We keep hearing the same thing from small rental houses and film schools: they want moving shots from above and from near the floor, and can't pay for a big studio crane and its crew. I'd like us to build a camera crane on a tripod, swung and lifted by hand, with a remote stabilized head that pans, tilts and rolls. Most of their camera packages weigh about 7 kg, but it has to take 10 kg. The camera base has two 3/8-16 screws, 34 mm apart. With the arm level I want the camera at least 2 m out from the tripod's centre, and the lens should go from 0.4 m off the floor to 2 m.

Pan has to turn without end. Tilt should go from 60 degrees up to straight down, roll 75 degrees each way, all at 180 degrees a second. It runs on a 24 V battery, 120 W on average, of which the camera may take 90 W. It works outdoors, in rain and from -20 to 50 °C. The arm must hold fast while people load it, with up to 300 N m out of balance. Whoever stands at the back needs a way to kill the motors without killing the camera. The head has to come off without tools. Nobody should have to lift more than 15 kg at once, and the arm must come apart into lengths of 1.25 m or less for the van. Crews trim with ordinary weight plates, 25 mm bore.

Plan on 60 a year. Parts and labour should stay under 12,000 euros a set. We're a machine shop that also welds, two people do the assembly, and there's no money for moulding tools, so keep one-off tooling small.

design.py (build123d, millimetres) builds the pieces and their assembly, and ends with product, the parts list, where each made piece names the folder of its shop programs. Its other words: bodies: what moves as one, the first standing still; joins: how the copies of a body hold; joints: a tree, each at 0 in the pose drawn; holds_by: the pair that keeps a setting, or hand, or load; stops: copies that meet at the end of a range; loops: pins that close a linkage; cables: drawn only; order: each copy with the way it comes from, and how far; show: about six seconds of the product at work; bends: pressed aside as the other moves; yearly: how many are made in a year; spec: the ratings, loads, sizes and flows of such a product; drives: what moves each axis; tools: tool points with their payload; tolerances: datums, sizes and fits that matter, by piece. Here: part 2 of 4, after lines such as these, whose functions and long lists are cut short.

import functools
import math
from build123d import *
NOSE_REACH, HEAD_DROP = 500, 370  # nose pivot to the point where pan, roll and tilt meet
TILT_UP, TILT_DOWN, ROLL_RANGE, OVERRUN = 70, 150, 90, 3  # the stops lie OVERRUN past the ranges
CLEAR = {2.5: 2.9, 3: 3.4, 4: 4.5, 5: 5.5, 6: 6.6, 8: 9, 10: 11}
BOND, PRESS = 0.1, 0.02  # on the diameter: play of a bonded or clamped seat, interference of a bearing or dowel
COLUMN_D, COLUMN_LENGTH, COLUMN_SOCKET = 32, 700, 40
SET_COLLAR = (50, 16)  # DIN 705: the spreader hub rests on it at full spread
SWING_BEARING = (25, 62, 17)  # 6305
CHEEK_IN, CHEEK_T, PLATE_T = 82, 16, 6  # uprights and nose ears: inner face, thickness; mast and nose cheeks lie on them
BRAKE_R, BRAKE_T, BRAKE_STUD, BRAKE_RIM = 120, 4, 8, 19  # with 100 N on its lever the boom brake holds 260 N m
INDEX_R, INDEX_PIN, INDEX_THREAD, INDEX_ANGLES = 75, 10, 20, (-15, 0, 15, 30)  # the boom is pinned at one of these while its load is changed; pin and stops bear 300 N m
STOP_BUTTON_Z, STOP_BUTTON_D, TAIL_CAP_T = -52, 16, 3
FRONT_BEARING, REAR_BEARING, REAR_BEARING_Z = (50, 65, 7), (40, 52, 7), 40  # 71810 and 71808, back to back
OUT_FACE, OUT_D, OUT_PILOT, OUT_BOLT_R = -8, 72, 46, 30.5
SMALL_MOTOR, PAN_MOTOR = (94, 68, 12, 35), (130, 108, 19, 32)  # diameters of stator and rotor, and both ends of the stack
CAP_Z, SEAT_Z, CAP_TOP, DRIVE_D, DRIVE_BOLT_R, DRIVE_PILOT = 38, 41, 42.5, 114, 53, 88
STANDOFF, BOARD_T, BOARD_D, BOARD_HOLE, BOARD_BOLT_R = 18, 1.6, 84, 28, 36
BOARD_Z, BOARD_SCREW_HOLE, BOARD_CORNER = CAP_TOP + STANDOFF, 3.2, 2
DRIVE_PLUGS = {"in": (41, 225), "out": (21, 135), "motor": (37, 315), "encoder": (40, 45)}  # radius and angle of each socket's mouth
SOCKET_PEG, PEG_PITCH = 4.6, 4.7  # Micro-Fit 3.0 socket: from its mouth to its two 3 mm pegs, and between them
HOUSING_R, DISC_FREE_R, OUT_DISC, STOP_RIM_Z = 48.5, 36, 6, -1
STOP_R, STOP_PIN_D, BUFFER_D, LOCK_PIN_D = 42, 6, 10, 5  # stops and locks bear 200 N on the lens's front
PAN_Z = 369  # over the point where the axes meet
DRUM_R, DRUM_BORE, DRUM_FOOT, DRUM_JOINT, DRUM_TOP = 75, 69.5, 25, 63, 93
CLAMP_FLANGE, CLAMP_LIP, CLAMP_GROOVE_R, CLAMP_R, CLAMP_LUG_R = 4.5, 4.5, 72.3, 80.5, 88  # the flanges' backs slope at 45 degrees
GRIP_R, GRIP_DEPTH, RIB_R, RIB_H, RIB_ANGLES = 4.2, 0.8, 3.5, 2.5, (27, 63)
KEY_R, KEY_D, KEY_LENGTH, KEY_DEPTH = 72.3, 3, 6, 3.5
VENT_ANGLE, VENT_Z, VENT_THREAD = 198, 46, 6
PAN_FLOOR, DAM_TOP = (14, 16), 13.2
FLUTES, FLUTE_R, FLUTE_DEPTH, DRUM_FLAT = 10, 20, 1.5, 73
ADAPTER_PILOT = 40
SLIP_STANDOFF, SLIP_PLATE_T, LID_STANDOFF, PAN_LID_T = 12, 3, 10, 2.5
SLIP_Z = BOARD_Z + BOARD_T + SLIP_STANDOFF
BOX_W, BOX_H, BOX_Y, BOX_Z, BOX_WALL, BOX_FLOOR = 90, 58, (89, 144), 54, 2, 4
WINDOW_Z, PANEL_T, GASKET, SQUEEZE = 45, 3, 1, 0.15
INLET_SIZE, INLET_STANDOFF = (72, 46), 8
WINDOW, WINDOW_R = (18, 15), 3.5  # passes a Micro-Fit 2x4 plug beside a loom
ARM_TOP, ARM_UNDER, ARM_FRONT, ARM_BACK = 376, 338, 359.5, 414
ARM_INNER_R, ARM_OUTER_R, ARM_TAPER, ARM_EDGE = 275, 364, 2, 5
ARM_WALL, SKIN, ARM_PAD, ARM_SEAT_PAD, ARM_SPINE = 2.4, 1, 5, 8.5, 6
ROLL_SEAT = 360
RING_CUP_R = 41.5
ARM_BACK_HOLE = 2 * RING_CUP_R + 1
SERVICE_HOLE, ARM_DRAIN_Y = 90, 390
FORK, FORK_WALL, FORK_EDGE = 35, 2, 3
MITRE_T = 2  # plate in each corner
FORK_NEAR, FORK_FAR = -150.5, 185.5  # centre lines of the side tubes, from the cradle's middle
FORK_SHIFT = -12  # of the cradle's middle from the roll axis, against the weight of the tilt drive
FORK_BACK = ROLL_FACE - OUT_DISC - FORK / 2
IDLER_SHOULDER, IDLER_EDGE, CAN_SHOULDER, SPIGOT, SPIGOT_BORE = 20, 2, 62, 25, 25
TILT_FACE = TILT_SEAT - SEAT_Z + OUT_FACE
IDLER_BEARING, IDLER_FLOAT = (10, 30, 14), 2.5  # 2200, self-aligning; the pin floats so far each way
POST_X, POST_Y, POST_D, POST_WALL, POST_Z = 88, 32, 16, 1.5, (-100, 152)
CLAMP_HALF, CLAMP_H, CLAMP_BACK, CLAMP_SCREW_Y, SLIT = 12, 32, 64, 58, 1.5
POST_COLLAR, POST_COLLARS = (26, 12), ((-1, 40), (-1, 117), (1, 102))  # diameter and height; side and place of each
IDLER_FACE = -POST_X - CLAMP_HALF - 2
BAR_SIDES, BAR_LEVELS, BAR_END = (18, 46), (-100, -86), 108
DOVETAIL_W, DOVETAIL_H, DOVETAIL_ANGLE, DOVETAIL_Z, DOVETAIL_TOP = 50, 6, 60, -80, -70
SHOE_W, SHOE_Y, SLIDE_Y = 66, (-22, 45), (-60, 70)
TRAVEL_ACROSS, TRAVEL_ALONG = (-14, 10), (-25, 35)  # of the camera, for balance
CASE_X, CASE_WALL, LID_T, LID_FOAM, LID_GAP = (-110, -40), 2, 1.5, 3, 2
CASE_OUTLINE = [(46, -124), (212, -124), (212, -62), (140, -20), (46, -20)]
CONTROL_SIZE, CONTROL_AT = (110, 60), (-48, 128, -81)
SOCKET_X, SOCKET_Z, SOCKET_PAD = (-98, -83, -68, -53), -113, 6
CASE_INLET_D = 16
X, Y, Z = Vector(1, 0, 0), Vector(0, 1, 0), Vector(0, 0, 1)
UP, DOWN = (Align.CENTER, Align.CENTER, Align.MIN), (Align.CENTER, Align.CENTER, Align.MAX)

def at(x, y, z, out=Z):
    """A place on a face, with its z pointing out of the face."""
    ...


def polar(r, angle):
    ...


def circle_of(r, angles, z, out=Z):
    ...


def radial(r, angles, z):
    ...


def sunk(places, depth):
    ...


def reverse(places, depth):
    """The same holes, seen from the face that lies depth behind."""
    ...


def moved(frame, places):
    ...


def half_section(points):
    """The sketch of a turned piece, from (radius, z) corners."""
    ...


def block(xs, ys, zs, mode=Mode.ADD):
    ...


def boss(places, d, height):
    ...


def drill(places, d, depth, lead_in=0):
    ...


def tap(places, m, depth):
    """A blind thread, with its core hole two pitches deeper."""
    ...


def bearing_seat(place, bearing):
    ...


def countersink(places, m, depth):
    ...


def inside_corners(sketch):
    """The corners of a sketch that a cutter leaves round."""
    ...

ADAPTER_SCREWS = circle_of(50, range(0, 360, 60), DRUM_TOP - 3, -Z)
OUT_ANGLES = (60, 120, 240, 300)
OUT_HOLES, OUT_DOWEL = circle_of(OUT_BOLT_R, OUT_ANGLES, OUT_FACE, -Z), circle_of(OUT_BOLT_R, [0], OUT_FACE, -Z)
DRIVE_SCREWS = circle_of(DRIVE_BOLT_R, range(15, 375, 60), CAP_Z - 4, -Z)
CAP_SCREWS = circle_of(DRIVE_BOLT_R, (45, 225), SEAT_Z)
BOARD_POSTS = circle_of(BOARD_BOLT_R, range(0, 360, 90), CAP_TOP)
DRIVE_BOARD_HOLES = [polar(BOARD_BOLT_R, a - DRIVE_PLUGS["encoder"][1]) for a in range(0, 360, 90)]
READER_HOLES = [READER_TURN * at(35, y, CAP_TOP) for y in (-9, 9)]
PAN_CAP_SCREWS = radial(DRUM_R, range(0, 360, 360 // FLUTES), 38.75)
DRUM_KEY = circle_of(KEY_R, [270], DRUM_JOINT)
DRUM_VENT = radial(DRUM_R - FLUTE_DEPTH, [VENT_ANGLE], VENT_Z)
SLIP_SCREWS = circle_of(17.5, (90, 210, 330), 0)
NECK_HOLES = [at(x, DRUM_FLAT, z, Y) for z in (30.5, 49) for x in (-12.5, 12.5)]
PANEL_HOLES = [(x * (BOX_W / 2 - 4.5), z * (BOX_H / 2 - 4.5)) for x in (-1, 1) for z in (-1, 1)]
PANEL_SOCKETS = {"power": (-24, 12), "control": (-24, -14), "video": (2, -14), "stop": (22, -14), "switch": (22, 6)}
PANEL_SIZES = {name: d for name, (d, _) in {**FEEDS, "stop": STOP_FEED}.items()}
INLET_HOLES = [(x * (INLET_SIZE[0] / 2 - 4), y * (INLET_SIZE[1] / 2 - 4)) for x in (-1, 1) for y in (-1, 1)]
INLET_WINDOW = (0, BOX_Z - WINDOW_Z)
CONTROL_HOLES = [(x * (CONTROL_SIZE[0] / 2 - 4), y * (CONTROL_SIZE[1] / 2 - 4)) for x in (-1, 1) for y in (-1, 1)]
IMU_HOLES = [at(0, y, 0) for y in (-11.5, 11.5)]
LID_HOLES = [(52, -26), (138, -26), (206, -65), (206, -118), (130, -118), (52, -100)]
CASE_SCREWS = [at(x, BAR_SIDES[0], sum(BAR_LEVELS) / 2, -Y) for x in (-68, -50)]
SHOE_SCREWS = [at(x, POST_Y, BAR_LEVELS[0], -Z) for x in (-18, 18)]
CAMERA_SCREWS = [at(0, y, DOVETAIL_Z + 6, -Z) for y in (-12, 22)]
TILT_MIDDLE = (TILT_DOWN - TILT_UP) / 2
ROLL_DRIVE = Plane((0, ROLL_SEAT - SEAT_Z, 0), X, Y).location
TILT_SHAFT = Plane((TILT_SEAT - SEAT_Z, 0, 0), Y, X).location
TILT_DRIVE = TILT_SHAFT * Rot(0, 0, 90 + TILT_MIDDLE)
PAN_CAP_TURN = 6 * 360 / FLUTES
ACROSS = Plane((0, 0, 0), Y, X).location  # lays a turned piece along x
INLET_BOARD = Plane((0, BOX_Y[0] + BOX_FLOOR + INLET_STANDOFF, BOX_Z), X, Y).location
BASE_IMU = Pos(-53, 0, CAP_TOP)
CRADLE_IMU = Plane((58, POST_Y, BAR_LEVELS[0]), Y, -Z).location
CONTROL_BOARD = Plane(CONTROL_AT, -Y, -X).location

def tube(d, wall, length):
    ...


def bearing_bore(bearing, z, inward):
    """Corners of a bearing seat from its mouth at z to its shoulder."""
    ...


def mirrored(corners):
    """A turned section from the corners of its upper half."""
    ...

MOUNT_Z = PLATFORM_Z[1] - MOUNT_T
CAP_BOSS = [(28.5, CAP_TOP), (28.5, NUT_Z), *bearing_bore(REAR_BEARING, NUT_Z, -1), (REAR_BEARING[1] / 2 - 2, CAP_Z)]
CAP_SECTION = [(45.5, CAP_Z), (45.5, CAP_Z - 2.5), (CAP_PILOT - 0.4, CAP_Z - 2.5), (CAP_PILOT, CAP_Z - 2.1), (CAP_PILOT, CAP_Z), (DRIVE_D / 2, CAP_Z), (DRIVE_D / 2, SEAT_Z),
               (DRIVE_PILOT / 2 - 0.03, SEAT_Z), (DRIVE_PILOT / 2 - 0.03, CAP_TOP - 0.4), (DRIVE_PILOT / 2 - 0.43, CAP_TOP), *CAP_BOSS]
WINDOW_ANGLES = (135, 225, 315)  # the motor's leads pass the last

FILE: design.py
def make_drive_cap():
    with BuildPart() as cap:
        revolve(half_section(CAP_SECTION), Axis.Z)
        drill(reverse(DRIVE_SCREWS, SEAT_Z - CAP_Z + 4), CLEAR[3], SEAT_Z - CAP_Z)
        countersink(CAP_SCREWS, 3, SEAT_Z - CAP_Z)
        drill(BOARD_POSTS, 3, CAP_TOP - CAP_Z)
        drill(READER_HOLES, 2.5, CAP_TOP - CAP_Z)
        with BuildSketch(Plane.XY.offset(CAP_Z)):
            for a in WINDOW_ANGLES:
                SlotArc(Edge.make_circle(36.5, start_angle=a - 24, end_angle=a + 24), 11)
        extrude(amount=CAP_TOP - CAP_Z, mode=Mode.SUBTRACT)
    return cap.part


def make_drive_board():
    """Its x points to the encoder reader."""
    with BuildPart() as board:
        Cylinder(BOARD_D / 2, BOARD_T, align=UP)
        drill([at(0, 0, BOARD_T)], BOARD_HOLE, BOARD_T)
        drill([at(x, y, BOARD_T) for x, y in DRIVE_BOARD_HOLES], BOARD_SCREW_HOLE, BOARD_T)
        for peg in (-PEG_PITCH / 2, PEG_PITCH / 2):
            drill([at(SOCKET_PEG - DRIVE_PLUGS["in"][0], peg, BOARD_T), at(peg, DRIVE_PLUGS["out"][0] + SOCKET_PEG, BOARD_T)], 3, BOARD_T)
    return board.part


# ================================================================ pan drum


def clamp_groove(side):
    """Corners of the flange and groove that the clamp ring grips, from the drum's joint outward."""
    a, b = DRUM_JOINT + side * CLAMP_FLANGE, DRUM_JOINT + side * (CLAMP_FLANGE + CLAMP_LIP)
    return [(DRUM_R, DRUM_JOINT), (DRUM_R, a), (CLAMP_GROOVE_R, a + side * (DRUM_R - CLAMP_GROOVE_R)), (CLAMP_GROOVE_R, b), (DRUM_R, b)]


def flutes(z, skip=None):
    with BuildSketch(Plane.XY.offset(z)) as sketch:
        with Locations(*[polar(DRUM_R + FLUTE_R - FLUTE_DEPTH, a) for a in range(180 // FLUTES, 360, 360 // FLUTES) if a != skip]):
            Circle(FLUTE_R)
    return sketch.sketch


PAN_CAP_SEAT = CAP_Z - 3
PAN_HOUSING_SECTION = [(36, 0), (36.5, 0.5), (36.5, PAN_FLOOR[0] - 1.5), (38, PAN_FLOOR[0]), (66, PAN_FLOOR[0]), (67, PAN_FLOOR[0] + 1), (67, DRUM_FOOT), (DRUM_R, DRUM_FOOT), *clamp_groove(-1)[::-1], (DRUM_BORE + 0.7, DRUM_JOINT), (DRUM_BORE, DRUM_JOINT - 1.2),
                       (DRUM_BORE, PAN_CAP_SEAT), (PAN_MOTOR[0] / 2 + 0.5, PAN_CAP_SEAT), (PAN_MOTOR[0] / 2, PAN_CAP_SEAT - 0.5), (PAN_MOTOR[0] / 2, PAN_MOTOR[2]), (64, PAN_MOTOR[2]), (64, PAN_FLOOR[1]),
                       (34.5, PAN_FLOOR[1]), (33.5, PAN_FLOOR[1] - 1), (33.5, 12), (FRONT_BEARING[1] / 2 - 2, 9), *bearing_bore(FRONT_BEARING, 0, 1)[::-1]]
FLUTE_LENGTH = DRUM_JOINT - CLAMP_FLANGE - CLAMP_LIP - DRUM_FOOT


def cable_window(y):
    with BuildSketch(Plane.XZ.offset(-y)) as sketch:
        with Locations((0, WINDOW_Z)):
            RectangleRounded(*WINDOW, WINDOW_R)
    return sketch.sketch


def make_pan_housing():
    with BuildPart() as housing:
        revolve(half_section(PAN_HOUSING_SECTION), Axis.Z)
        extrude(flutes(DRUM_FOOT, skip=90), amount=FLUTE_LENGTH, mode=Mode.SUBTRACT)
        block((-20, 20), (DRUM_FLAT, DRUM_R), (DRUM_FOOT, DRUM_FOOT + FLUTE_LENGTH), Mode.SUBTRACT)
        extrude(cable_window(DRUM_FLAT), amount=6, mode=Mode.SUBTRACT)
        countersink(PAN_CAP_SCREWS, 3, 6)
        tap(NECK_HOLES[:2], 3, 6)
        drill(NECK_HOLES[2:], 3, 6)
        drill(DRUM_KEY, KEY_D - PRESS, KEY_DEPTH + 0.6)
        drill(sunk(DRUM_VENT, -1), VENT_THREAD, 7)
    return housing.part


PAN_CAP_R = DRUM_BORE - 0.04
PAN_CAP_SECTION = [(58, CAP_Z), (58, PAN_CAP_SEAT), (PAN_CAP_R - 0.5, PAN_CAP_SEAT), (PAN_CAP_R, PAN_CAP_SEAT + 0.5), (PAN_CAP_R, CAP_TOP), *CAP_BOSS]


def make_pan_cap():
    with BuildPart() as cap:
        revolve(half_section(PAN_CAP_SECTION), Axis.Z)
        drill(BOARD_POSTS + moved(BASE_IMU, IMU_HOLES), 3, CAP_TOP - CAP_Z)
        drill(READER_HOLES, 2.5, CAP_TOP - CAP_Z)
        tap(sunk(PAN_CAP_SCREWS, DRUM_R - DRUM_BORE), 3, 7.5)
        with BuildSketch(Plane.XY.offset(CAP_Z)):
            for a in WINDOW_ANGLES:
                SlotArc(Edge.make_circle(44.5, start_angle=a - 14, end_angle=a + 14), 25)
        extrude(amount=CAP_TOP - CAP_Z, mode=Mode.SUBTRACT)
        with BuildSketch(Plane.XY.offset(WINDOW_Z - WINDOW[1] / 2)):  # faces the housing's cable window
            with PolarLocations(DRUM_BORE - 5, 1, 90 - PAN_CAP_TURN):
                RectangleRounded(40, WINDOW[0] + 1, 6.5)
        extrude(amount=WINDOW[1], mode=Mode.SUBTRACT)
    return cap.part


ADAPTER_TOP = MOUNT_Z + HEAD_DROP - PAN_Z
SEAL_Z, SEAL_CORD, SEAL_GROOVE_R = DRUM_JOINT - 3.5, 1.5, DRUM_BORE - 1.2
ADAPTER_BORE, ADAPTER_CEILING = 66, DRUM_TOP - 3
ADAPTER_SECTION = [(ADAPTER_BORE, DRUM_JOINT + 1), (ADAPTER_BORE + 1, DRUM_JOINT), *clamp_groove(1), (DRUM_R, DRUM_TOP), (60, DRUM_TOP), (60, ADAPTER_TOP), (ADAPTER_PILOT / 2 - 0.03, ADAPTER_TOP),
                   (ADAPTER_PILOT / 2 - 0.03, ADAPTER_TOP + 3.5), (ADAPTER_PILOT / 2 - 0.53, ADAPTER_TOP + 4), (0, ADAPTER_TOP + 4), (0, ADAPTER_CEILING), (ADAPTER_BORE, ADAPTER_CEILING)]


def make_mount_adapter():
    """Stays on the jib. The pan lid centres the head in it, and a dowel clocks it."""
    with BuildPart() as adapter:
        revolve(half_section(ADAPTER_SECTION), Axis.Z)
        extrude(flutes(DRUM_TOP), amount=DRUM_JOINT + CLAMP_FLANGE + CLAMP_LIP - DRUM_TOP, mode=Mode.SUBTRACT)
        countersink(ADAPTER_SCREWS, 6, ADAPTER_TOP - ADAPTER_CEILING)
        drill(reverse(DRUM_KEY, 0), KEY_D + 0.2, KEY_LENGTH - KEY_DEPTH + 0.5)
    return adapter.part


PAN_LID_Z = SLIP_Z + SLIP_PLATE_T + LID_STANDOFF
PAN_LID_TOP, PAN_LID_R, PAN_LID_SEAT = PAN_LID_Z + PAN_LID_T, ADAPTER_BORE - 0.15, DRUM_BORE - 0.05
PAN_LID_SECTION = [(0, PAN_LID_Z), (64, PAN_LID_Z), (64, SEAL_Z - 2.5), (64.5, SEAL_Z - 3), (PAN_LID_SEAT - 0.5, SEAL_Z - 3), (PAN_LID_SEAT, SEAL_Z - 2.5), (PAN_LID_SEAT, SEAL_Z - 1), (SEAL_GROOVE_R, SEAL_Z - 1),
                   (SEAL_GROOVE_R, SEAL_Z + 1), (PAN_LID_SEAT, SEAL_Z + 1), (PAN_LID_SEAT, DRUM_JOINT - 1), (PAN_LID_R, DRUM_JOINT - 1), (PAN_LID_R, PAN_LID_TOP - 2), (PAN_LID_R - 1, PAN_LID_TOP - 1),
                   (43, PAN_LID_TOP - 1), (42, PAN_LID_TOP), (0, PAN_LID_TOP)]
PAN_LID_SCREWS = sunk(BOARD_POSTS, CAP_TOP - PAN_LID_TOP)


def make_pan_lid():
    """Keeps the pan drive shut when the head is off the jib."""
    with BuildPart() as lid:
        revolve(half_section(PAN_LID_SECTION), Axis.Z)
        countersink(PAN_LID_SCREWS, 3, PAN_LID_T)
    return lid.part


CLAMP_GAP, CLAMP_LUG_T, CLAMP_HALF_H, CLAMP_CLEAR, CLAMP_RELEASE = 1, 8, CLAMP_FLANGE + CLAMP_LIP - 0.3, 0.5, 5
CLAMP_VEE = [(DRUM_R + CLAMP_CLEAR, CLAMP_FLANGE - CLAMP_CLEAR), (CLAMP_GROOVE_R, CLAMP_FLANGE + DRUM_R - CLAMP_GROOVE_R)]
SWING_BOLT, EYE_D, EYE_W, SWING_BOLT_LENGTH, CLAMP_PIN_Y, TOE = 5, 12, 6, 25, 8, 1.5  # DIN 444
CLEVIS_X, CLEVIS_W, RELEASE_R = CLAMP_LUG_R - EYE_D / 2 - 0.6, EYE_W + 0.4, DRUM_R + 0.3
LATCH_SLOT = (SWING_BOLT / 2 + 0.2 - CLAMP_LUG_R, SWING_BOLT + 0.4)  # its bottom and width
CLAMP_PINS = [at(s * CLAMP_LUG_R, CLAMP_PIN_Y, CLAMP_HALF_H) for s in (1, -1)]


def clamp_ring(plan):
    """Half of the V-ring, from its plan: its flanks draw both flanges together."""
    extrude(plan, amount=CLAMP_HALF_H, both=True)
    revolve(half_section(mirrored([*CLAMP_VEE, (0, CLAMP_VEE[1][1])])), Axis.Z, mode=Mode.SUBTRACT)


def clamp_plan(lugs, ribs=()):
    with BuildSketch() as plan:
        Circle(CLAMP_R)
        add(lugs)
        for a in ribs:
            with Locations(polar(CLAMP_R + RIB_H - RIB_R, a)):
                Circle(RIB_R)
        fillet(inside_corners(plan.sketch_local), GRIP_R)
        with Locations(*[polar(CLAMP_R + GRIP_R - GRIP_DEPTH, a) for a in range(21, 160, 6) if all(abs(a - rib) > 6 for rib in ribs)]):
            Circle(GRIP_R, mode=Mode.SUBTRACT)
        Circle(CLAMP_GROOVE_R + CLAMP_CLEAR, mode=Mode.SUBTRACT)
        with Locations((0, CLAMP_GAP)):
            Rectangle(3 * CLAMP_R, 2 * CLAMP_R, align=(Align.CENTER, Align.MAX), mode=Mode.SUBTRACT)
    return plan.sketch


def make_clamp_half():
    """The rear half stays on the head. Its upper lip is relieved, and lets the adapter go once the half is pushed back; a toe keeps the slackened lever in its slot."""
    face, end = CLAMP_GAP + CLAMP_LUG_T, CLAMP_LUG_R + 9
    with BuildSketch() as lugs:
        Polygon((-end, -face), (end - 3, -face), (end - 3, face), (2.5 - end, face), (-end, face + TOE), align=None)
    with BuildPart() as half:
        clamp_ring(clamp_plan(lugs.sketch))
        drill([at(0, -CLAMP_RELEASE, CLAMP_HALF_H)], 2 * RELEASE_R, CLAMP_HALF_H)
        drill([at(CLAMP_LUG_R, face, 0, Y)], SWING_BOLT, CLAMP_LUG_T)
        block((-end, LATCH_SLOT[0]), (0, face + TOE), (-LATCH_SLOT[1] / 2, LATCH_SLOT[1] / 2), Mode.SUBTRACT)
    return half.part


def make_clamp_gate():
    """The front half swings open on one eye bolt, and the other is its latch."""
    with BuildSketch() as lugs:
        with Locations((0, CLAMP_PIN_Y)):
            SlotCenterToCenter(2 * CLAMP_LUG_R, 2 * (CLAMP_PIN_Y - CLAMP_GAP) - 1)
    with BuildPart() as gate:
        clamp_ring(clamp_plan(lugs.sketch, [90 + s * a for s in (-1, 1) for a in RIB_ANGLES]))
        for s in (-1, 1):
            block((s * CLEVIS_X, s * 2 * CLEVIS_X), (0, 3 * CLAMP_PIN_Y), (-CLEVIS_W / 2, CLEVIS_W / 2), Mode.SUBTRACT)
        with BuildSketch():  # its ends swing clear of the flanges
            RectangleRounded(2 * DRUM_R + 5, 2 * (CLAMP_PIN_Y - CLAMP_GAP), 2.5)
        extrude(amount=CLAMP_HALF_H, both=True, mode=Mode.SUBTRACT)
        drill(CLAMP_PINS, SWING_BOLT - PRESS, 2 * CLAMP_HALF_H)
    return gate.part


def make_slip_ring_plate():
    with BuildPart() as plate:
        with BuildSketch() as plan:
            Circle(23)
            for a in (0, 90):
                SlotCenterToCenter(2 * BOARD_BOLT_R, 10, rotation=a)
            fillet(inside_corners(plan.sketch_local), 3)
            Circle(11.2, mode=Mode.SUBTRACT)
        extrude(amount=SLIP_PLATE_T)
        drill(sunk(BOARD_POSTS, CAP_TOP - SLIP_PLATE_T), CLEAR[3], SLIP_PLATE_T)
        drill(sunk(SLIP_SCREWS, -SLIP_PLATE_T), 3, SLIP_PLATE_T)
    return plate.part


def box_room():
    """Plan of the connector box's inside, with the corner bosses left standing."""
    with BuildSketch() as plan:
        Rectangle(BOX_W - 2 * BOX_WALL, BOX_H - 2 * BOX_WALL)
        with Locations(*[(x + math.copysign(3, x), y + math.copysign(3, y)) for x, y in PANEL_HOLES]):
            RectangleRounded(13, 13, 3.5, mode=Mode.SUBTRACT)
        offset(amount=-6.2)
        offset(amount=6.2)
    return plan.sketch


INLET_POSTS = moved(INLET_BOARD, [at(x, y, -INLET_STANDOFF) for x, y in INLET_HOLES])


def make_connector_box():
    back = Plane((0, BOX_Y[1], BOX_Z), -X, Y)
    with BuildPart() as box:
        with BuildSketch(back):
            RectangleRounded(BOX_W, BOX_H, 4)
        extrude(amount=BOX_Y[0] - BOX_Y[1])
        block((-17, 17), (DRUM_FLAT, BOX_Y[0]), (DRUM_FOOT + 1, DRUM_FOOT + FLUTE_LENGTH - 0.1))
        with BuildSketch(back):
            add(box_room())
        extrude(amount=BOX_Y[0] + BOX_FLOOR - BOX_Y[1], mode=Mode.SUBTRACT)
        extrude(cable_window(BOX_Y[0] + BOX_FLOOR), amount=BOX_Y[0] + BOX_FLOOR - DRUM_FLAT, mode=Mode.SUBTRACT)
        drill(reverse(reverse(NECK_HOLES, 0), BOX_Y[0] + BOX_FLOOR - DRUM_FLAT), CLEAR[3], BOX_Y[0] + BOX_FLOOR - DRUM_FLAT)
        drill(INLET_POSTS, 3, BOX_FLOOR)
        tap([back.location * at(x, y, 0) for x, y in PANEL_HOLES], 3, 7.5)
    return box.part


def make_connector_panel():
    with BuildPart() as panel:
        with BuildSketch():
            RectangleRounded(BOX_W, BOX_H, 4)
        extrude(amount=PANEL_T)
        drill([at(x, y, PANEL_T) for x, y in PANEL_HOLES], CLEAR[3], PANEL_T)
        for name, (x, y) in PANEL_SOCKETS.items():
            drill([at(-x, y, PANEL_T)], PANEL_SIZES.get(name, 6.2), PANEL_T)
    return panel.part


def make_panel_gasket():
    with BuildPart() as gasket:
        with BuildSketch():
            RectangleRounded(BOX_W, BOX_H, 4)
            add(box_room(), mode=Mode.SUBTRACT)
            with Locations(*PANEL_HOLES):
                Circle(CLEAR[3] / 2, mode=Mode.SUBTRACT)
        extrude(amount=GASKET)
    return gasket.part


def flat_board(size, holes, window=None):
    with BuildPart() as board:
        with BuildSketch():
            RectangleRounded(*size, BOARD_CORNER)
            with Locations(*holes):
                Circle(BOARD_SCREW_HOLE / 2, mode=Mode.SUBTRACT)
            if window:
                with Locations(window):
                    RectangleRounded(*WINDOW, WINDOW_R, mode=Mode.SUBTRACT)
        extrude(amount=BOARD_T)
    return board.part


def make_inlet_board():
    return flat_board(INLET_SIZE, INLET_HOLES, INLET_WINDOW)


def make_controller_board():
    return flat_board(CONTROL_SIZE, CONTROL_HOLES)



RING_WEB, RING_FLOOR, RING_FOOT = ARM_TOP + BOND - PAN_Z, OUT_FACE - 5, ARM_UNDER + ARM_PAD - PAN_Z
SLIP_SHAFT, SLIP_GROMMET, SLIP_GROMMET_BORE = 12, 16, 11.5  # the grommet grips the slip ring's rotor
PAN_RING_SECTION = [(SLIP_GROMMET / 2, RING_FOOT), (RING_CUP_R - 0.5, RING_FOOT), (RING_CUP_R, RING_FOOT + 0.5), (RING_CUP_R, RING_WEB), (DRUM_R, RING_WEB),
                    *[corner for z in (12, 17) for corner in ((DRUM_R, z), (DRUM_R - 0.6, z), (DRUM_R - 0.6, z + 2), (DRUM_R, z + 2))], (DRUM_R, DRUM_FOOT - 1), (DRUM_R - 2, DRUM_FOOT - 1),
                    (DRUM_R - 2, DAM_TOP), (RING_CUP_R - 2, DAM_TOP), (RING_CUP_R - 2, OUT_FACE), (OUT_PILOT / 2 + 0.5, OUT_FACE), (OUT_PILOT / 2, OUT_FACE - 0.5), (OUT_PILOT / 2, OUT_FACE - 3), (SLIP_GROMMET / 2, OUT_FACE - 3)]


GUTTER_Z, DRAIN_D = RING_WEB + 2, 5
RING_DRAINS = radial(DRUM_R, (60, 90, 120), GUTTER_Z + DRAIN_D / 2 + 0.2)


def make_pan_ring():
    """Its feet stand on the arm's floor and its web is bonded on the arm's back, which closes the arm to a box and seals it. Rain that passes the rim
    stays in a gutter outside the dam, and drains to the rear. A grommet in its floor turns the slip ring."""
    with BuildPart() as ring:
        revolve(half_section(PAN_RING_SECTION), Axis.Z)
        revolve(half_section([(RING_CUP_R, GUTTER_Z), (DRUM_R - 2, GUTTER_Z), (DRUM_R - 2, DAM_TOP), (RING_CUP_R, DAM_TOP)]), Axis.Z, mode=Mode.SUBTRACT)
        drill(RING_DRAINS, DRAIN_D, 3)
        drill([at(0, 0, RING_FOOT, -Z)], 2 * DRUM_R, RING_FLOOR - RING_FOOT)
        boss(circle_of(OUT_BOLT_R, OUT_ANGLES, RING_FOOT), 12, RING_FLOOR - RING_FOOT)
        drill(circle_of(OUT_BOLT_R, OUT_ANGLES, OUT_FACE), CLEAR[5], OUT_FACE - RING_FOOT)
        drill(reverse(OUT_DOWEL, 0), 4.1, OUT_FACE - RING_FLOOR)
    return ring.part


ARM_INNER_AT = (ARM_FRONT - ARM_INNER_R, ARM_UNDER - ARM_INNER_R)  # centres of the two curves
ARM_OUTER_AT = (ARM_BACK - ARM_OUTER_R, ARM_TOP - ARM_OUTER_R)


def arm_half_width(z, inset=0):
    return DRUM_R - inset - (ARM_TOP - z) * math.tan(math.radians(ARM_TAPER))


def arm_curve(centre, r):
    """All that lies below and in front of one of the arm's curves, as y, z."""
    with BuildSketch(Plane.YZ) as sketch:
        with Locations((centre[0] + r, centre[1] + r)):
            Rectangle(600, 600, align=Align.MAX)
        fillet(sketch.vertices().sort_by(Axis((0, 0, 0), (1, 1, 0)))[-1], r)
    return sketch.sketch


def arm_band(front, back):
    """The solid between two curves, given as (centre, radius)."""
    with BuildPart() as band:
        extrude(arm_curve(*back), amount=DRUM_R + 30, both=True)
        extrude(arm_curve(*front), amount=DRUM_R + 30, both=True, mode=Mode.SUBTRACT)
    return band.part


@functools.cache
def arm_flanks(inset):
    """The arm's tapered flanks, round about the pan axis in front and about the roll axis below."""
    top = ARM_TOP + 20
    r = arm_half_width(0, inset) * math.cos(math.radians(ARM_TAPER))
    x, z = polar(r, -ARM_TAPER)
    with BuildPart() as flanks:
        with BuildSketch(Plane.XZ):
            with BuildLine():
                Polyline((-x, z), (-arm_half_width(top, inset), top), (arm_half_width(top, inset), top), (x, z))
                ThreePointArc((x, z), (0, -r), (-x, z))
            make_face()
        extrude(amount=-ARM_BACK - 20)
        low = ARM_UNDER - 20
        revolve(half_section([(0, low), (arm_half_width(low, inset), low), (arm_half_width(top, inset), top), (0, top)]), Axis.Z, -180)
    return flanks.part


def arm_depth(p):
    """How far a point lies behind the arm's face."""
    return math.hypot(max(p.Y - ARM_INNER_AT[0], 0), max(p.Z - ARM_INNER_AT[1], 0)) - ARM_INNER_R


@functools.cache
def arm_body(inset, back):
    """The arm as a solid, inset from its face and flanks, and reaching back past its outer curve."""
    band = arm_band((ARM_INNER_AT, ARM_INNER_R + inset), (ARM_OUTER_AT, ARM_OUTER_R + back))
    on_face = lambda p: abs(arm_depth(p) - inset) < 0.01
    with BuildPart() as body:
        add(arm_flanks(inset))
        add(band, mode=Mode.INTERSECT)
        fillet([e for e in body.edges() if on_face(e @ 0.5) and on_face(e @ 0.1) and not (e.geom_type == GeomType.LINE and abs((e % 0).X) > 0.99)], ARM_EDGE - inset / 2)
    return body.part


ARM_SCREWS = circle_of(OUT_BOLT_R, OUT_ANGLES, ARM_UNDER, -Z)
ARM_POST = Pos(0, *ARM_OUTER_AT) * Rot(-45, 0, 0)  # toward the crown of the outer curve
ARM_POST_SPAN = (ARM_OUTER_R - 27, ARM_OUTER_R - SKIN - 0.1)


@functools.cache
def arm_room(stock=0):
    """The hollow of the casting: pads for the pan screws, the roll drive's seat, a spine and a post are left standing."""
    seat_top = DRIVE_D / 2 + 3
    spine = arm_band((ARM_INNER_AT, ARM_INNER_R + 1), (ARM_INNER_AT, ARM_INNER_R + ARM_WALL + 4))
    with BuildPart() as rib:
        add(spine)
        block((-ARM_SPINE / 2, ARM_SPINE / 2), (0, ARM_BACK), (DRIVE_D / 2, ARM_TOP), Mode.INTERSECT)
        block((-5, 5), (0, 50), (0, ARM_TOP), Mode.SUBTRACT)
    with BuildPart() as room:
        add(arm_body(ARM_WALL, 5))
        add(rib.part, mode=Mode.SUBTRACT)
        with Locations(*reverse(ARM_SCREWS, 1)):
            Cone(7 + 1.5 * (ARM_PAD - 1), 7 - 1.5 * stock, ARM_PAD - 1 + stock, align=UP, mode=Mode.SUBTRACT)
        block((-DRUM_R, DRUM_R), (ARM_FRONT, ARM_FRONT + ARM_SEAT_PAD), (-DRUM_R, seat_top), Mode.SUBTRACT)
        with Locations(at(0, ARM_FRONT, 0, Y)):
            Cone(DRIVE_PILOT / 2 - 11, DRIVE_PILOT / 2 - 1, ARM_SEAT_PAD, align=UP)
        with Locations(ARM_POST * Pos(0, 0, ARM_POST_SPAN[0])):
            Cone(7, 6, ARM_POST_SPAN[1] - ARM_POST_SPAN[0], align=UP, mode=Mode.SUBTRACT)
        along = lambda test: [edge for edge in room.edges() if test(edge @ 0.5)]
        on_wall = lambda p: math.isclose(arm_depth(p), ARM_WALL, abs_tol=0.01)
        chamfer(along(lambda p: on_wall(p) and math.isclose(abs(p.X), ARM_SPINE / 2)), 1.5)
        fillet(along(lambda p: on_wall(p) and math.isclose(p.Z, seat_top) and abs(p.X) > ARM_SPINE or math.isclose(p.Y, ARM_FRONT + ARM_SEAT_PAD) and abs(p.X) - min(p.Z, 0) > DRIVE_D / 2), 1)
    return room.part


def make_curved_arm():
    with BuildPart() as arm:
        add(arm_body(0, -SKIN))
        add(arm_room(), mode=Mode.SUBTRACT)
        seat = at(0, ROLL_SEAT, 0, -Y)
        drill(sunk([seat], -2), DRIVE_D + 1, 2)
        drill([seat], DRIVE_PILOT, ARM_SEAT_PAD, lead_in=0.4)
        drill(moved(ROLL_DRIVE, sunk(DRIVE_SCREWS, SEAT_Z - CAP_Z + 4)), 3, ARM_FRONT + ARM_SEAT_PAD - ROLL_SEAT)
        countersink(ARM_SCREWS, 5, ARM_PAD)
        drill([at(0, ARM_DRAIN_Y, -arm_half_width(0), -Z)], 3, ARM_WALL + 1)
    return arm.part


def make_arm_back():
    sheet = arm_band((ARM_OUTER_AT, ARM_OUTER_R - SKIN), (ARM_OUTER_AT, ARM_OUTER_R))
    with BuildPart() as back:
        add(arm_flanks(0))
        add(sheet, mode=Mode.INTERSECT)
        drill([at(0, 0, ARM_TOP)], ARM_BACK_HOLE, SKIN)
        drill([at(0, ARM_BACK, 0, Y)], SERVICE_HOLE, 5)
    return back.part




def fork_tube(length, mitres):
    """Square tube along x from 0 to length; each mitre leans its end by 45 degrees toward +y or -y, or is 0."""
    a, b = (m * FORK for m in mitres)
    with BuildSketch(Plane.YZ.offset(-FORK)) as section:
        RectangleRounded(FORK, FORK, FORK_EDGE)
        RectangleRounded(FORK - 2 * FORK_WALL, FORK - 2 * FORK_WALL, FORK_EDGE - FORK_WALL, mode=Mode.SUBTRACT)
    with BuildSketch() as plan:
        Polygon((-a, -FORK), (length - b, -FORK), (length + b, FORK), (a, FORK), align=None)
    extrude(section.sketch, amount=length + 2 * FORK)
    extrude(plan.sketch, amount=FORK, both=True, mode=Mode.INTERSECT)


MITRE_BACK = MITRE_T / math.sqrt(2)
FORK_TUBES = {"beam": (FORK_FAR - FORK_NEAR - 2 * MITRE_BACK, (-1, 1)), "near": (FORK_BACK - IDLER_SHOULDER - MITRE_BACK, (0, 1)), "far": (FORK_BACK - CAN_SHOULDER - MITRE_BACK, (0, -1))}
MITRES = [Pos(x, FORK_BACK, 0) * Rot(0, 0, turn) * Pos(MITRE_T / 2, MITRE_T / 2, 0) * Rot(90, 0, 0) for x, turn in ((FORK_NEAR, -45), (FORK_FAR, -135))]
LOOM_HOLE = 22


def make_fork_beam():
    with BuildPart() as beam:
        fork_tube(*FORK_TUBES["beam"])
        drill([at(-FORK_NEAR - FORK_SHIFT - MITRE_BACK, FORK / 2, 0, Y)], LOOM_HOLE, FORK_WALL)
    return beam.part


def make_near_fork_tube():
    with BuildPart() as piece:
        fork_tube(*FORK_TUBES["near"])
    return piece.part


def make_far_fork_tube():
    with BuildPart() as piece:
        fork_tube(*FORK_TUBES["far"])
    return piece.part


def make_mitre_plate():
    """Welded in between two tubes, it keeps their section square under the payload; the looms pass through it."""
    with BuildPart() as plate:
        with BuildSketch():
            RectangleRounded(FORK * math.sqrt(2), FORK, FORK_EDGE + 0.5)
            SlotOverall(28, 16, mode=Mode.SUBTRACT)
        extrude(amount=MITRE_T)
    return plate.part


def output_disc(middle, travel, plunger, tongue=0):
    """The disc on a drive's flange. Its raised rim, about the angle middle, meets the stop buffer after half the travel each way, and carries the lock plunger."""
    half = 180 - travel / 2 - OVERRUN
    tip = Vector(*polar(BUFFER_D / 2 / math.sin(math.radians(half)), middle))
    with BuildPart() as disc:
        with BuildSketch(Plane.XY.offset(OUT_FACE)) as sector:
            Circle(HOUSING_R)
            Polygon(tip, *(tip + Vector(*polar(2 * HOUSING_R, middle + a)) for a in (-half, 0, half)), align=None, mode=Mode.INTERSECT)
        extrude(amount=STOP_RIM_Z - OUT_FACE)
        drill([at(0, 0, STOP_RIM_Z)], 2 * DISC_FREE_R, STOP_RIM_Z - OUT_FACE)
        with BuildSketch(Plane.XY.offset(OUT_FACE)) as plan:
            Circle(DISC_FREE_R)
            add(sector.sketch_local)
            if tongue:
                Rectangle(tongue, CLAMP_H, align=(Align.MIN, Align.CENTER))
            fillet(inside_corners(plan.sketch_local), 3.5)
        extrude(amount=-OUT_DISC)
        drill([at(0, 0, OUT_FACE)], OUT_PILOT, 3, lead_in=0.5)
        drill([at(0, 0, OUT_FACE)], LOOM_HOLE, OUT_DISC)
        drill(reverse(OUT_HOLES, 0), CLEAR[5], OUT_DISC)
        drill(reverse(OUT_DOWEL, 0), 4.1, 4)
        drill(plunger, 8, PLUNGER_THREAD)
    return disc.part


PLUNGER_THREAD = STOP_RIM_Z - OUT_FACE + OUT_DISC
ROLL_PLUNGER = circle_of(STOP_R, [90], OUT_FACE - OUT_DISC, -Z)  # each faces its housing's lock hole when the camera is level
TILT_PLUNGER = circle_of(STOP_R, [180 + TILT_MIDDLE], OUT_FACE - OUT_DISC, -Z)


def make_roll_hub():  # on the roll drive's axes
    face = OUT_FACE - OUT_DISC
    with BuildPart() as hub:
        add(output_disc(90, 2 * ROLL_RANGE, ROLL_PLUNGER))
        for side in (-1, 1):
            block((-28, 28), (side * (FORK + BOND) / 2, side * 21.5), (face - FORK + FORK_EDGE, face))
    return hub.part


def spigot(shoulder, depth):
    """The end that is bonded into a fork tube, pointing to +y."""
    with BuildSketch(Plane.XZ.offset(-shoulder)) as section:
        RectangleRounded(FORK - 2 * FORK_WALL - 0.3, FORK - 2 * FORK_WALL - 0.3, FORK_EDGE - 1)
    extrude(section.sketch, amount=-SPIGOT)
    drill([at(0, shoulder + SPIGOT, 0, Y)], SPIGOT_BORE, depth)


def make_idler_end():
    with BuildPart() as end:
        with BuildSketch(Plane.YZ):
            Circle(FORK / 2)
            Rectangle(IDLER_SHOULDER, FORK, align=(Align.MIN, Align.CENTER))
        extrude(amount=FORK / 2, both=True)
        chamfer(end.faces().sort_by(Axis.X)[0].edges().filter_by(lambda e: e.center().Y < IDLER_SHOULDER - 1), IDLER_EDGE)
        spigot(IDLER_SHOULDER, SPIGOT - 3)
        bearing_seat(at(FORK / 2, 0, 0, X), IDLER_BEARING)
        drill([at(FORK / 2, 0, 0, X)], IDLER_BEARING[1] - 4, FORK - 4)
    return end.part


CAN_FRAME = Pos(-FORK_FAR, 0, 0) * TILT_DRIVE
CAN_HOLES = moved(CAN_FRAME, sunk(DRIVE_SCREWS, SEAT_Z - CAP_Z + 4))
COVER_T, CAN_FLOOR = 3, 3


def can_room():
    """Plan of the tilt can's inside as y, z, with six screw bosses."""
    with BuildSketch() as plan:
        Circle(DRIVE_D / 2 - 2)
        with Locations(*[(p.position.Y, p.position.Z) for p in CAN_HOLES]):
            Circle(3.5, mode=Mode.SUBTRACT)
        fillet(plan.vertices(), 6.2)
    return plan.sketch


def make_tilt_can():
    """Carries the tilt drive, and holds its board."""
    with BuildPart() as can:
        with BuildSketch(Plane.YZ) as plan:
            Circle(DRIVE_D / 2)
            Rectangle(CAN_SHOULDER, FORK, align=(Align.MIN, Align.CENTER))
            fillet(inside_corners(plan.sketch_local), 6.5)
        extrude(amount=FORK / 2, both=True)
        spigot(CAN_SHOULDER, SPIGOT + 16)
        with BuildSketch(Plane.YZ.offset(FORK / 2)):
            add(can_room())
        extrude(amount=CAN_FLOOR - FORK, mode=Mode.SUBTRACT)
        drill([at(-FORK / 2, 0, 0, -X)], DRIVE_PILOT, CAN_FLOOR, lead_in=0.4)
        tap(CAN_HOLES + reverse(CAN_HOLES, FORK), 3, 8.5)
    return can.part


COVER_HOLES = [at(p.position.Y, p.position.Z, COVER_T) for p in CAN_HOLES]
COVER_SECTION = [(0, 1.5), (44, 1.5), (45.5, 0), (DRIVE_D / 2, 0), (DRIVE_D / 2, COVER_T - 0.5), (DRIVE_D / 2 - 0.5, COVER_T), (48, COVER_T), (45, COVER_T + 1), (0, COVER_T + 1)]


def make_tilt_cover():
    with BuildPart() as cover:
        revolve(half_section(COVER_SECTION), Axis.Z)
        countersink(COVER_HOLES, 3, COVER_T)
    return cover.part


def make_cover_gasket():
    with BuildPart() as gasket:
        with BuildSketch():
            Circle(DRIVE_D / 2)
            Circle(DRIVE_D / 2 - 8.5, mode=Mode.SUBTRACT)
        extrude(amount=GASKET)
        drill(sunk(COVER_HOLES, COVER_T - GASKET), CLEAR[3], GASKET)
    return gasket.part


# ================================================================ cradle


def post_screws(side):
    """They go in from the outside, behind the tilt drive, where a key reaches them with the camera on."""
    return [at(TILT_FACE - OUT_DISC if side > 0 else IDLER_FACE, CLAMP_SCREW_Y, z, side * X) for z in (-8, 8)]


def post_clamp(side):
    """Bore, slit and screws that grip a cradle post, which slides for balance in height."""
    drill([at(side * POST_X, POST_Y, CLAMP_H / 2)], POST_D, CLAMP_H, lead_in=0.4)
    reach = abs(post_screws(side)[0].position.X) - POST_X
    drill(post_screws(side), CLEAR[4], reach)
    drill(post_screws(side), 4, reach + CLAMP_HALF)
    block((side * POST_X - SLIT / 2, side * POST_X + SLIT / 2), (POST_Y, CLAMP_BACK), (-CLAMP_H, CLAMP_H), Mode.SUBTRACT)


def make_motor_clamp():
    with BuildPart() as clamp:
        add(TILT_SHAFT * output_disc(180, TILT_UP + TILT_DOWN, TILT_PLUNGER, tongue=CLAMP_SCREW_Y - 6))
        block((POST_X - CLAMP_HALF, TILT_FACE - OUT_DISC), (POST_Y - CLAMP_HALF, CLAMP_BACK), (-CLAMP_H / 2, CLAMP_H / 2))
        post_clamp(1)
    return clamp.part


IDLER_SPIGOT, IDLER_THREAD = 16, 13
IDLER_SCREW = at(CLAMP_HALF - POST_X - 7, 0, 0, X)


def make_idler_clamp():
    with BuildPart() as clamp:
        with BuildSketch(Plane.YZ.offset(IDLER_FACE)):
            Circle(CLAMP_H / 2)
            Rectangle(CLAMP_BACK, CLAMP_H, align=(Align.MIN, Align.CENTER))
        extrude(amount=CLAMP_HALF - POST_X - IDLER_FACE)
        drill([at(IDLER_FACE, 0, 0, -X)], IDLER_SPIGOT, 4, lead_in=0.5)
        drill(sunk([IDLER_SCREW], -7), 11, 7)
        drill([IDLER_SCREW], CLEAR[6], 20)
        post_clamp(-1)
    return clamp.part


PIN_REACH = IDLER_FACE - FORK_NEAR - FORK / 2
JOURNAL_R, PIN_END = IDLER_BEARING[0] / 2 - 0.01, PIN_REACH + IDLER_BEARING[2] + IDLER_FLOAT + 1

IDLER_PIN_SECTION = [(0, -3.5), (7.48, -3.5), (7.98, -3), (7.98, 0), (15, 0), (16, 1), (16, PIN_REACH - 12), (13, PIN_REACH - 9), (13, PIN_REACH - IDLER_FLOAT - 0.5), (7, PIN_REACH - IDLER_FLOAT - 0.5),
                     (7, PIN_REACH - IDLER_FLOAT), (JOURNAL_R, PIN_REACH - IDLER_FLOAT), (JOURNAL_R, PIN_END - 1), (JOURNAL_R - 0.6, PIN_END), (0, PIN_END)]


def make_idler_pin():
    """Floats in its bearing, so that the tilt drive alone locates the cradle."""
    with BuildPart() as pin:
        revolve(half_section(IDLER_PIN_SECTION), Axis.Z)
        tap([at(0, 0, -3.5, -Z)], 6, IDLER_THREAD)
    return pin.part


def make_cradle_post():
    return tube(POST_D, POST_WALL, POST_Z[1] - POST_Z[0])


BAR_CLAMP_SCREWS = [at(s * (BAR_END - 6), BAR_SIDES[0], sum(BAR_LEVELS) / 2, -Y) for s in (-1, 1)]


def make_cradle_bar():
    """The shoe slides in its slots for balance across."""
    low, high = BAR_LEVELS
    width = BAR_SIDES[1] - BAR_SIDES[0]
    with BuildPart() as bar:
        with BuildSketch(Plane.XY.offset(low)):
            with Locations((0, POST_Y)):
                RectangleRounded(2 * BAR_END, width, 2)
            with Locations(*[(p.position.X + sum(TRAVEL_ACROSS) / 2, POST_Y) for p in SHOE_SCREWS]):
                SlotCenterToCenter(TRAVEL_ACROSS[1] - TRAVEL_ACROSS[0], CLEAR[5], mode=Mode.SUBTRACT)
        extrude(amount=high - low)
        drill([at(s * POST_X, POST_Y, high) for s in (-1, 1)], POST_D, high - low, lead_in=0.4)
        drill(BAR_CLAMP_SCREWS, CLEAR[4], width / 2)
        drill(BAR_CLAMP_SCREWS, 4, width)
        drill(CASE_SCREWS, CLEAR[4], width)
        tap(moved(CRADLE_IMU, IMU_HOLES), 3, 7)
        for s in (-1, 1):
            block((s * POST_X, s * BAR_END), (POST_Y - SLIT / 2, POST_Y + SLIT / 2), BAR_LEVELS, Mode.SUBTRACT)
    return bar.part


DOVETAIL_RUN, DOVETAIL_PLAY = DOVETAIL_H / math.tan(math.radians(DOVETAIL_ANGLE)), 0.1
SHOE_LOCK, SHOE_CATCH = (at(x, -8, BAR_LEVELS[1], -Z) for x in (14, -14))
SAFETY_GROOVE, PLATE_LEAD = 3, (6, 12)


def make_dovetail_shoe():
    half, top = DOVETAIL_W / 2 + DOVETAIL_PLAY, DOVETAIL_Z + DOVETAIL_H
    with BuildPart() as shoe:
        block((-SHOE_W / 2, SHOE_W / 2), SHOE_Y, (BAR_LEVELS[1], top))
        with BuildSketch(Plane.XZ.offset(-SHOE_Y[1])):
            Polygon((-half, DOVETAIL_Z), (half, DOVETAIL_Z), (half - DOVETAIL_RUN, top), (DOVETAIL_RUN - half, top), align=None)
        extrude(amount=SHOE_Y[1] - SHOE_Y[0], mode=Mode.SUBTRACT)
        drill(sunk(SHOE_SCREWS, BAR_LEVELS[1] - BAR_LEVELS[0]), 5, DOVETAIL_Z - BAR_LEVELS[1])
        drill([SHOE_LOCK], 6, DOVETAIL_Z - BAR_LEVELS[1])
        drill([SHOE_CATCH], 8, DOVETAIL_Z - BAR_LEVELS[1])
    return shoe.part


def make_dovetail_plate():  # slides for balance fore and aft, and takes two 3/8-16 camera screws
    """Its tapered ends find the shoe and press the sprung catch down. This then runs in a closed groove, either way round, so that a loosened camera can't slide out."""
    flank = lambda rise: DOVETAIL_W / 2 - rise * DOVETAIL_RUN / DOVETAIL_H
    side = [(flank(0.5), DOVETAIL_Z), (flank(0.5), DOVETAIL_Z + 0.5), (flank(DOVETAIL_TOP - DOVETAIL_Z), DOVETAIL_TOP)]
    with BuildPart() as plate:
        with BuildSketch(Plane.XZ.offset(-SLIDE_Y[1])):
            Polygon(*side, *[(-x, z) for x, z in side[::-1]], align=None)
        extrude(amount=SLIDE_Y[1] - SLIDE_Y[0])
        chamfer(plate.edges().filter_by(Axis.X).group_by(Axis.Z)[0], SAFETY_GROOVE)
        with BuildSketch(Plane.XY.offset(DOVETAIL_Z)):
            edge = [(flank(0.5) - PLATE_LEAD[0], SLIDE_Y[0]), (flank(0.5), SLIDE_Y[0] + PLATE_LEAD[1]), (flank(0.5), SLIDE_Y[1] - PLATE_LEAD[1]), (flank(0.5) - PLATE_LEAD[0], SLIDE_Y[1])]
            Polygon(*edge, *[(-x, y) for x, y in edge[::-1]], align=None)
        extrude(amount=DOVETAIL_TOP - DOVETAIL_Z, mode=Mode.INTERSECT)
        drill(sunk(CAMERA_SCREWS, -6), 17, 6)
        drill(CAMERA_SCREWS, 10, DOVETAIL_TOP - DOVETAIL_Z)
        with BuildSketch(Plane.XY.offset(DOVETAIL_TOP)):
            with Locations((0, SLIDE_Y[0] + 18), (0, SLIDE_Y[1] - 18)):
                RectangleRounded(16, 22, 7)
        extrude(amount=DOVETAIL_Z - DOVETAIL_TOP, mode=Mode.SUBTRACT)
        with BuildSketch(Plane.XY.offset(DOVETAIL_Z)):
            with Locations(*[(p.position.X, p.position.Y - sum(TRAVEL_ALONG) / 2) for p in (SHOE_LOCK, SHOE_CATCH)]):
                SlotCenterToCenter(TRAVEL_ALONG[1] - TRAVEL_ALONG[0], 7, rotation=90)
        extrude(amount=SAFETY_GROOVE, mode=Mode.SUBTRACT)
    return plate.part


CLIP_H, CLIP_SCREW = 14, at(0, -16, 0, -Y)


def make_cable_clip():
    """Sits on top of a cradle post; the camera's leads pass its eye."""
    with BuildPart() as clip:
        with BuildSketch():
            with Locations((10, -2)):
                RectangleRounded(44, 28, 7)
            with Locations((22, -1)):
                Circle(6.5, mode=Mode.SUBTRACT)
        extrude(amount=CLIP_H / 2, both=True)
        drill([at(0, 0, CLIP_H / 2)], POST_D + BOND, CLIP_H, lead_in=0.4)
        drill([CLIP_SCREW], 4, 10)
    return clip.part


POST_COLLAR_SECTION = mirrored([(POST_COLLAR[0] / 2, POST_COLLAR[1] / 2 - 1), (POST_COLLAR[0] / 2 - 1, POST_COLLAR[1] / 2), ((POST_D + BOND) / 2 + 0.5, POST_COLLAR[1] / 2), ((POST_D + BOND) / 2, POST_COLLAR[1] / 2 - 0.5)])


def make_post_collar():
    """Set on a post by its thumb screw, it limits the cradle's drop while the post clamps are slack, or holds a tie for the leads."""
    with BuildPart() as collar:
        revolve(half_section(POST_COLLAR_SECTION), Axis.Z)
        drill(radial(POST_COLLAR[0] / 2, [270], 0), 4, 6)
    return collar.part


def case_plan(inset):
    with BuildSketch() as plan:
        Polygon(*CASE_OUTLINE, align=None)
        fillet(plan.vertices(), 4)
        if inset:
            offset(amount=-inset)
    return plan.sketch


LID_BOSS, LID_STOP = 11, 7
LID_SCREWS = [at(CASE_X[0] - LID_GAP - LID_T, y, z, -X) for y, z in LID_HOLES]
CONTROL_POSTS = moved(CONTROL_BOARD, [at(x, y, 0) for x, y in CONTROL_HOLES])
CASE_SOCKETS = [at(x, BAR_SIDES[1], SOCKET_Z, -Y) for x in SOCKET_X]
CASE_INLET, CASE_LAMP = Pos(CASE_X[1], 70, -40) * ACROSS, at(-92, 122, CASE_OUTLINE[-1][1])


def make_controller_case():
    front = BAR_SIDES[1]
    with BuildPart() as case:
        with BuildSketch(Plane.YZ.offset(CASE_X[0])):
            add(case_plan(0))
        extrude(amount=CASE_X[1] - CASE_X[0])
        with BuildSketch(Plane.YZ.offset(CASE_X[0])):
            add(case_plan(CASE_WALL))
        extrude(amount=CASE_X[1] - CASE_X[0] - CASE_WALL, mode=Mode.SUBTRACT)
        block((CASE_X[0], CASE_X[1]), (front, front + SOCKET_PAD), (SOCKET_Z - 8, SOCKET_Z + 9))
        rim = [at(CASE_X[0], y, z, -X) for y, z in LID_HOLES]
        boss(reverse(rim, 0), LID_BOSS, 12)
        boss(rim, LID_STOP, LID_GAP)  # the lid seats on these, and they set the foam's squeeze
        drill(sunk(rim, -LID_GAP), 4.8, LID_GAP)
        boss(reverse(CONTROL_POSTS, 0), 8, CASE_X[1] - CONTROL_AT[0] - 1)
        pads = sunk(CASE_SCREWS, front - BAR_SIDES[0])
        boss(reverse(pads, 0), 12, 12)
        drill(rim + CONTROL_POSTS, 4, 6.5)  # heat-set inserts
        drill(pads, 5, 9)
        drill(CASE_SOCKETS, 10.4, SOCKET_PAD)
        drill([CASE_INLET], CASE_INLET_D, CASE_WALL)
        drill([CASE_LAMP], 5, CASE_WALL)
    return case.part


def make_socket_strip():
    """Lies behind the case's front wall as the nut of all four accessory sockets."""
    with BuildPart() as strip:
        with BuildSketch():
            with Locations((sum(SOCKET_X) / len(SOCKET_X), 0)):
                RectangleRounded(SOCKET_X[-1] - SOCKET_X[0] + 17, 15, 2)
        extrude(amount=PANEL_T)
        drill([at(x, 0, PANEL_T) for x in SOCKET_X], 10, PANEL_T)
    return strip.part


def make_case_lid():
    """Sketched as y, z."""
    with BuildPart() as lid:
        with BuildSketch():
            add(case_plan(0))
            with Locations(*LID_HOLES):
                Circle(CLEAR[3] / 2, mode=Mode.SUBTRACT)
        extrude(amount=LID_T)
    return lid.part


def make_lid_gasket():  # closed-cell silicone foam, soft enough for the thin lid
    with BuildPart() as gasket:
        with BuildSketch():
            add(case_plan(0))
            add(case_plan(4), mode=Mode.SUBTRACT)
            with Locations(*LID_HOLES):
                Circle(LID_BOSS / 2)
                Circle(LID_STOP / 2, mode=Mode.SUBTRACT)
        extrude(amount=LID_FOAM)
    return gasket.part


# ================================================================ bought parts


def turned(*corners):
    with BuildPart() as part:
        revolve(half_section(corners), Axis.Z)
    return part.part


def ring(bore, d, low, high):
    return turned((bore / 2, low), (d / 2, low), (d / 2, high), (bore / 2, high))


def screw(m, length, head, key):
    """head: its (radius, z) corners from the shank up to the top face."""
    with BuildPart() as part:
        revolve(half_section([(0, -length), (0.38 * m, -length), (m / 2, 0.12 * m - length), *head, (0, head[-1][1])]), Axis.Z)
        with BuildSketch(Plane.XY.offset(head[-1][1])):
            RegularPolygon(key / 2, 6, major_radius=False)
        extrude(amount=-0.4 * m, mode=Mode.SUBTRACT)
    return part.part


def cap_screw(m, length):
    d, key = {2.5: (4.5, 2), 3: (5.5, 2.5), 4: (7, 3), 5: (8.5, 4), 6: (10, 5), 8: (13, 6)}[m]
    return screw(m, length, [(m / 2, 0), (d / 2, 0), (d / 2, 0.9 * m), (0.45 * d, m)], key)


def button_screw(m, length):
    d, key = {3: (5.7, 2), 6: (10.5, 4), 8: (14, 5), 10: (17.5, 6)}[m]
    return screw(m, length, [(m / 2, 0), (d / 2, 0), (d / 2, 0.08 * m), (0.45 * d, 0.22 * m), (0.4 * m + 0.1, 0.55 * m)], key)


def sunk_screw(m, length):
    return screw(m, length, [(m / 2, -0.62 * m), (1.12 * m, 0)], {3: 2, 5: 3, 6: 4}[m])


def set_screw(m, length):
    return screw(m, length, [(m / 2, 0)], m / 2)


def shoulder_screw(d, shoulder, length):
    """The shoulder stands on z = 0, and the thread of this length points down."""
    m, head, height, key = {8: (6, 13, 5.5, 4), 10: (8, 16, 7, 5)}[d]
    return screw(m, length, [(m / 2, 0), (d / 2, 0), (d / 2, shoulder), (head / 2, shoulder), (head / 2, shoulder + height)], key)


def lock_nut(m):
    flats, body, top = {8: (13, 6.8, 9.2), 10: (16, 8.4, 11.4)}[m]
    with BuildPart() as nut:
        with BuildSketch():
            RegularPolygon(flats / 2, 6, major_radius=False)
        extrude(amount=body)
        Cylinder(0.45 * flats, top, align=UP)
        drill([at(0, 0, top)], m, top)
    return nut.part


def thin_nut(m):
    flats, height = {5: (8, 2.7), 6: (10, 3.2)}[m]
    with BuildPart() as nut:
        with BuildSketch():
            RegularPolygon(flats / 2, 6, major_radius=False)
            Circle(m / 2, mode=Mode.SUBTRACT)
        extrude(amount=height)
    return nut.part


def dowel(d, length):
    return turned((0, 0), (0.4 * d, 0), (d / 2, 0.1 * d), (d / 2, length - 0.1 * d), (0.4 * d, length), (0, length))


def standoff(height, stud):
    with BuildPart() as post:
        with BuildSketch():
            RegularPolygon(2.5, 6, major_radius=False)
        extrude(amount=height)
        Cylinder(1.5, stud, align=DOWN)
        drill([at(0, 0, height)], 3, 6)
    return post.part


def raceway(bearing, play):
    """Corners of the parting between a bearing's rings; the drives' thin-section bearings have a ridge where the balls run."""
    bore, d, width = bearing
    r, ridge = (bore + 0.32 * (d - bore)) / 2, 0.2 * (d - bore)
    if bearing not in (FRONT_BEARING, REAR_BEARING):
        return [(r + play, 0), (r + play, width)]
    return [(r + play, 0), (r + play, 0.3 * width - play), (r + ridge + play, 0.3 * width - play), (r + ridge + play, 0.7 * width + play), (r + play, 0.7 * width + play), (r + play, width)]


def inner_ring(bearing):
    return turned((bearing[0] / 2, 0), *raceway(bearing, 0), (bearing[0] / 2, bearing[2]))


def outer_ring(bearing):
    return turned((bearing[1] / 2, 0), *raceway(bearing, 0.01 if bearing == SWING_BEARING else 0.05), (bearing[1] / 2, bearing[2]))


def star_knob(stud, d=42, m=8):
    """Hand knob on z = 0, with its stud below."""
    with BuildPart() as knob:
        Cylinder(m, 0.3 * d, align=UP)
        with BuildSketch(Plane.XY.offset(0.3 * d)) as lobes:
            Circle(d / 2)
            with PolarLocations(0.57 * d, 4):
                Circle(0.27 * d, mode=Mode.SUBTRACT)
            fillet(lobes.vertices(), 0.05 * d)
        extrude(amount=0.28 * d)
        Cylinder(m / 2, stud, align=DOWN)
    return knob.part


def thumb_screw(m, length):
    return turned((0, -length), (m / 2, -length), (m / 2, 0), (m, 0), (m, 2), (1.8 * m, 2), (1.8 * m, 1.5 * m + 1), (1.8 * m - 1, 1.5 * m + 2), (0, 1.5 * m + 2))


def clamp_lever():
    """Adjustable lever with a tapped boss."""
    with BuildPart() as lever:
        Cylinder(5, 14, align=UP)
        with BuildSketch(Plane.XY.offset(14)):
            SlotCenterPoint((-1.5, 17), (0, 0), 10)
        extrude(amount=6)
        drill([at(0, 0, 0, -Z)], SWING_BOLT, 12)
    return lever.part


def brake_lever(stud):
    """Adjustable lever, 80 long, with its stud below z = 0."""
    with BuildPart() as lever:
        revolve(half_section([(0, -stud), (BRAKE_STUD / 2, -stud), (BRAKE_STUD / 2, 0), (8, 0), (8, 8), (11, 8), (11, 28), (9, 31), (0, 31)]), Axis.Z)
        with BuildSketch(Plane.XZ):
            SlotCenterPoint((40, 34), (4, 21), 11)
        extrude(amount=6, both=True)
    return lever.part


def eye_bolt():
    """Its eye lies round the z axis, and its shank along y."""
    with BuildPart() as bolt:
        Cylinder(EYE_D / 2, EYE_W)
        boss([at(0, 0, 0, Y)], SWING_BOLT, SWING_BOLT_LENGTH)
        Cylinder(SWING_BOLT / 2 + 0.03, EYE_W, mode=Mode.SUBTRACT)
    return bolt.part


def index_plunger():
    """Its pin is drawn back, in the rest position."""
    r = INDEX_THREAD / 2
    return turned((0, -CHEEK_T), (r - 1, -CHEEK_T), (r, 1 - CHEEK_T), (r, 0), (r + 2, 0), (r + 2, 12), (5, 12), (5, 24), (9, 24), (9, 34), (16, 40), (16, 46), (14, 48), (0, 48))


def safety_catch():
    """Its pin is sprung out, into the dovetail plate's groove."""
    wall, tip = DOVETAIL_Z - BAR_LEVELS[1], DOVETAIL_Z + SAFETY_GROOVE - 0.4 - BAR_LEVELS[1]
    return turned((0, -tip), (2.1, -tip), (2.5, 0.4 - tip), (2.5, 0.5 - wall), (4, 0.5 - wall), (4, 0), (5, 0), (5, 7), (4, 8), (4, 11), (8, 15), (8, 19), (7, 20), (0, 20))


def stop_button():
    r = STOP_BUTTON_D / 2
    return turned((0, -26), (r - 1.5, -26), (r - 1.5, -10), (r, -10), (r, 0), (r + 3, 0), (r + 3, 4), (r, 5), (r, 12), (15, 12), (15, 17), (12, 20), (0, 21))


def vent_plug():
    r = VENT_THREAD / 2
    return turned((0, -4.5), (r, -4.5), (r, 0), (r + 0.2, 0), (r + 2, 0.8), (r + 2, 3.5), (r + 1, 4.5), (0, 4.5))


def set_collar():
    with BuildPart() as collar:
        add(ring(COLUMN_D + BOND, SET_COLLAR[0], -SET_COLLAR[1] / 2, SET_COLLAR[1] / 2))
        drill(radial(SET_COLLAR[0] / 2, [0], 0), 8, 12)
    return collar.part


def lock_plunger():
    """Its pin is drawn back, in the rest position."""
    return turned((0, -PLUNGER_THREAD), (3.5, -PLUNGER_THREAD), (4, 0.5 - PLUNGER_THREAD), (4, 0), (5, 0), (5, 7), (4, 8), (4, 13), (8, 17), (8, 21), (7, 22), (0, 22))
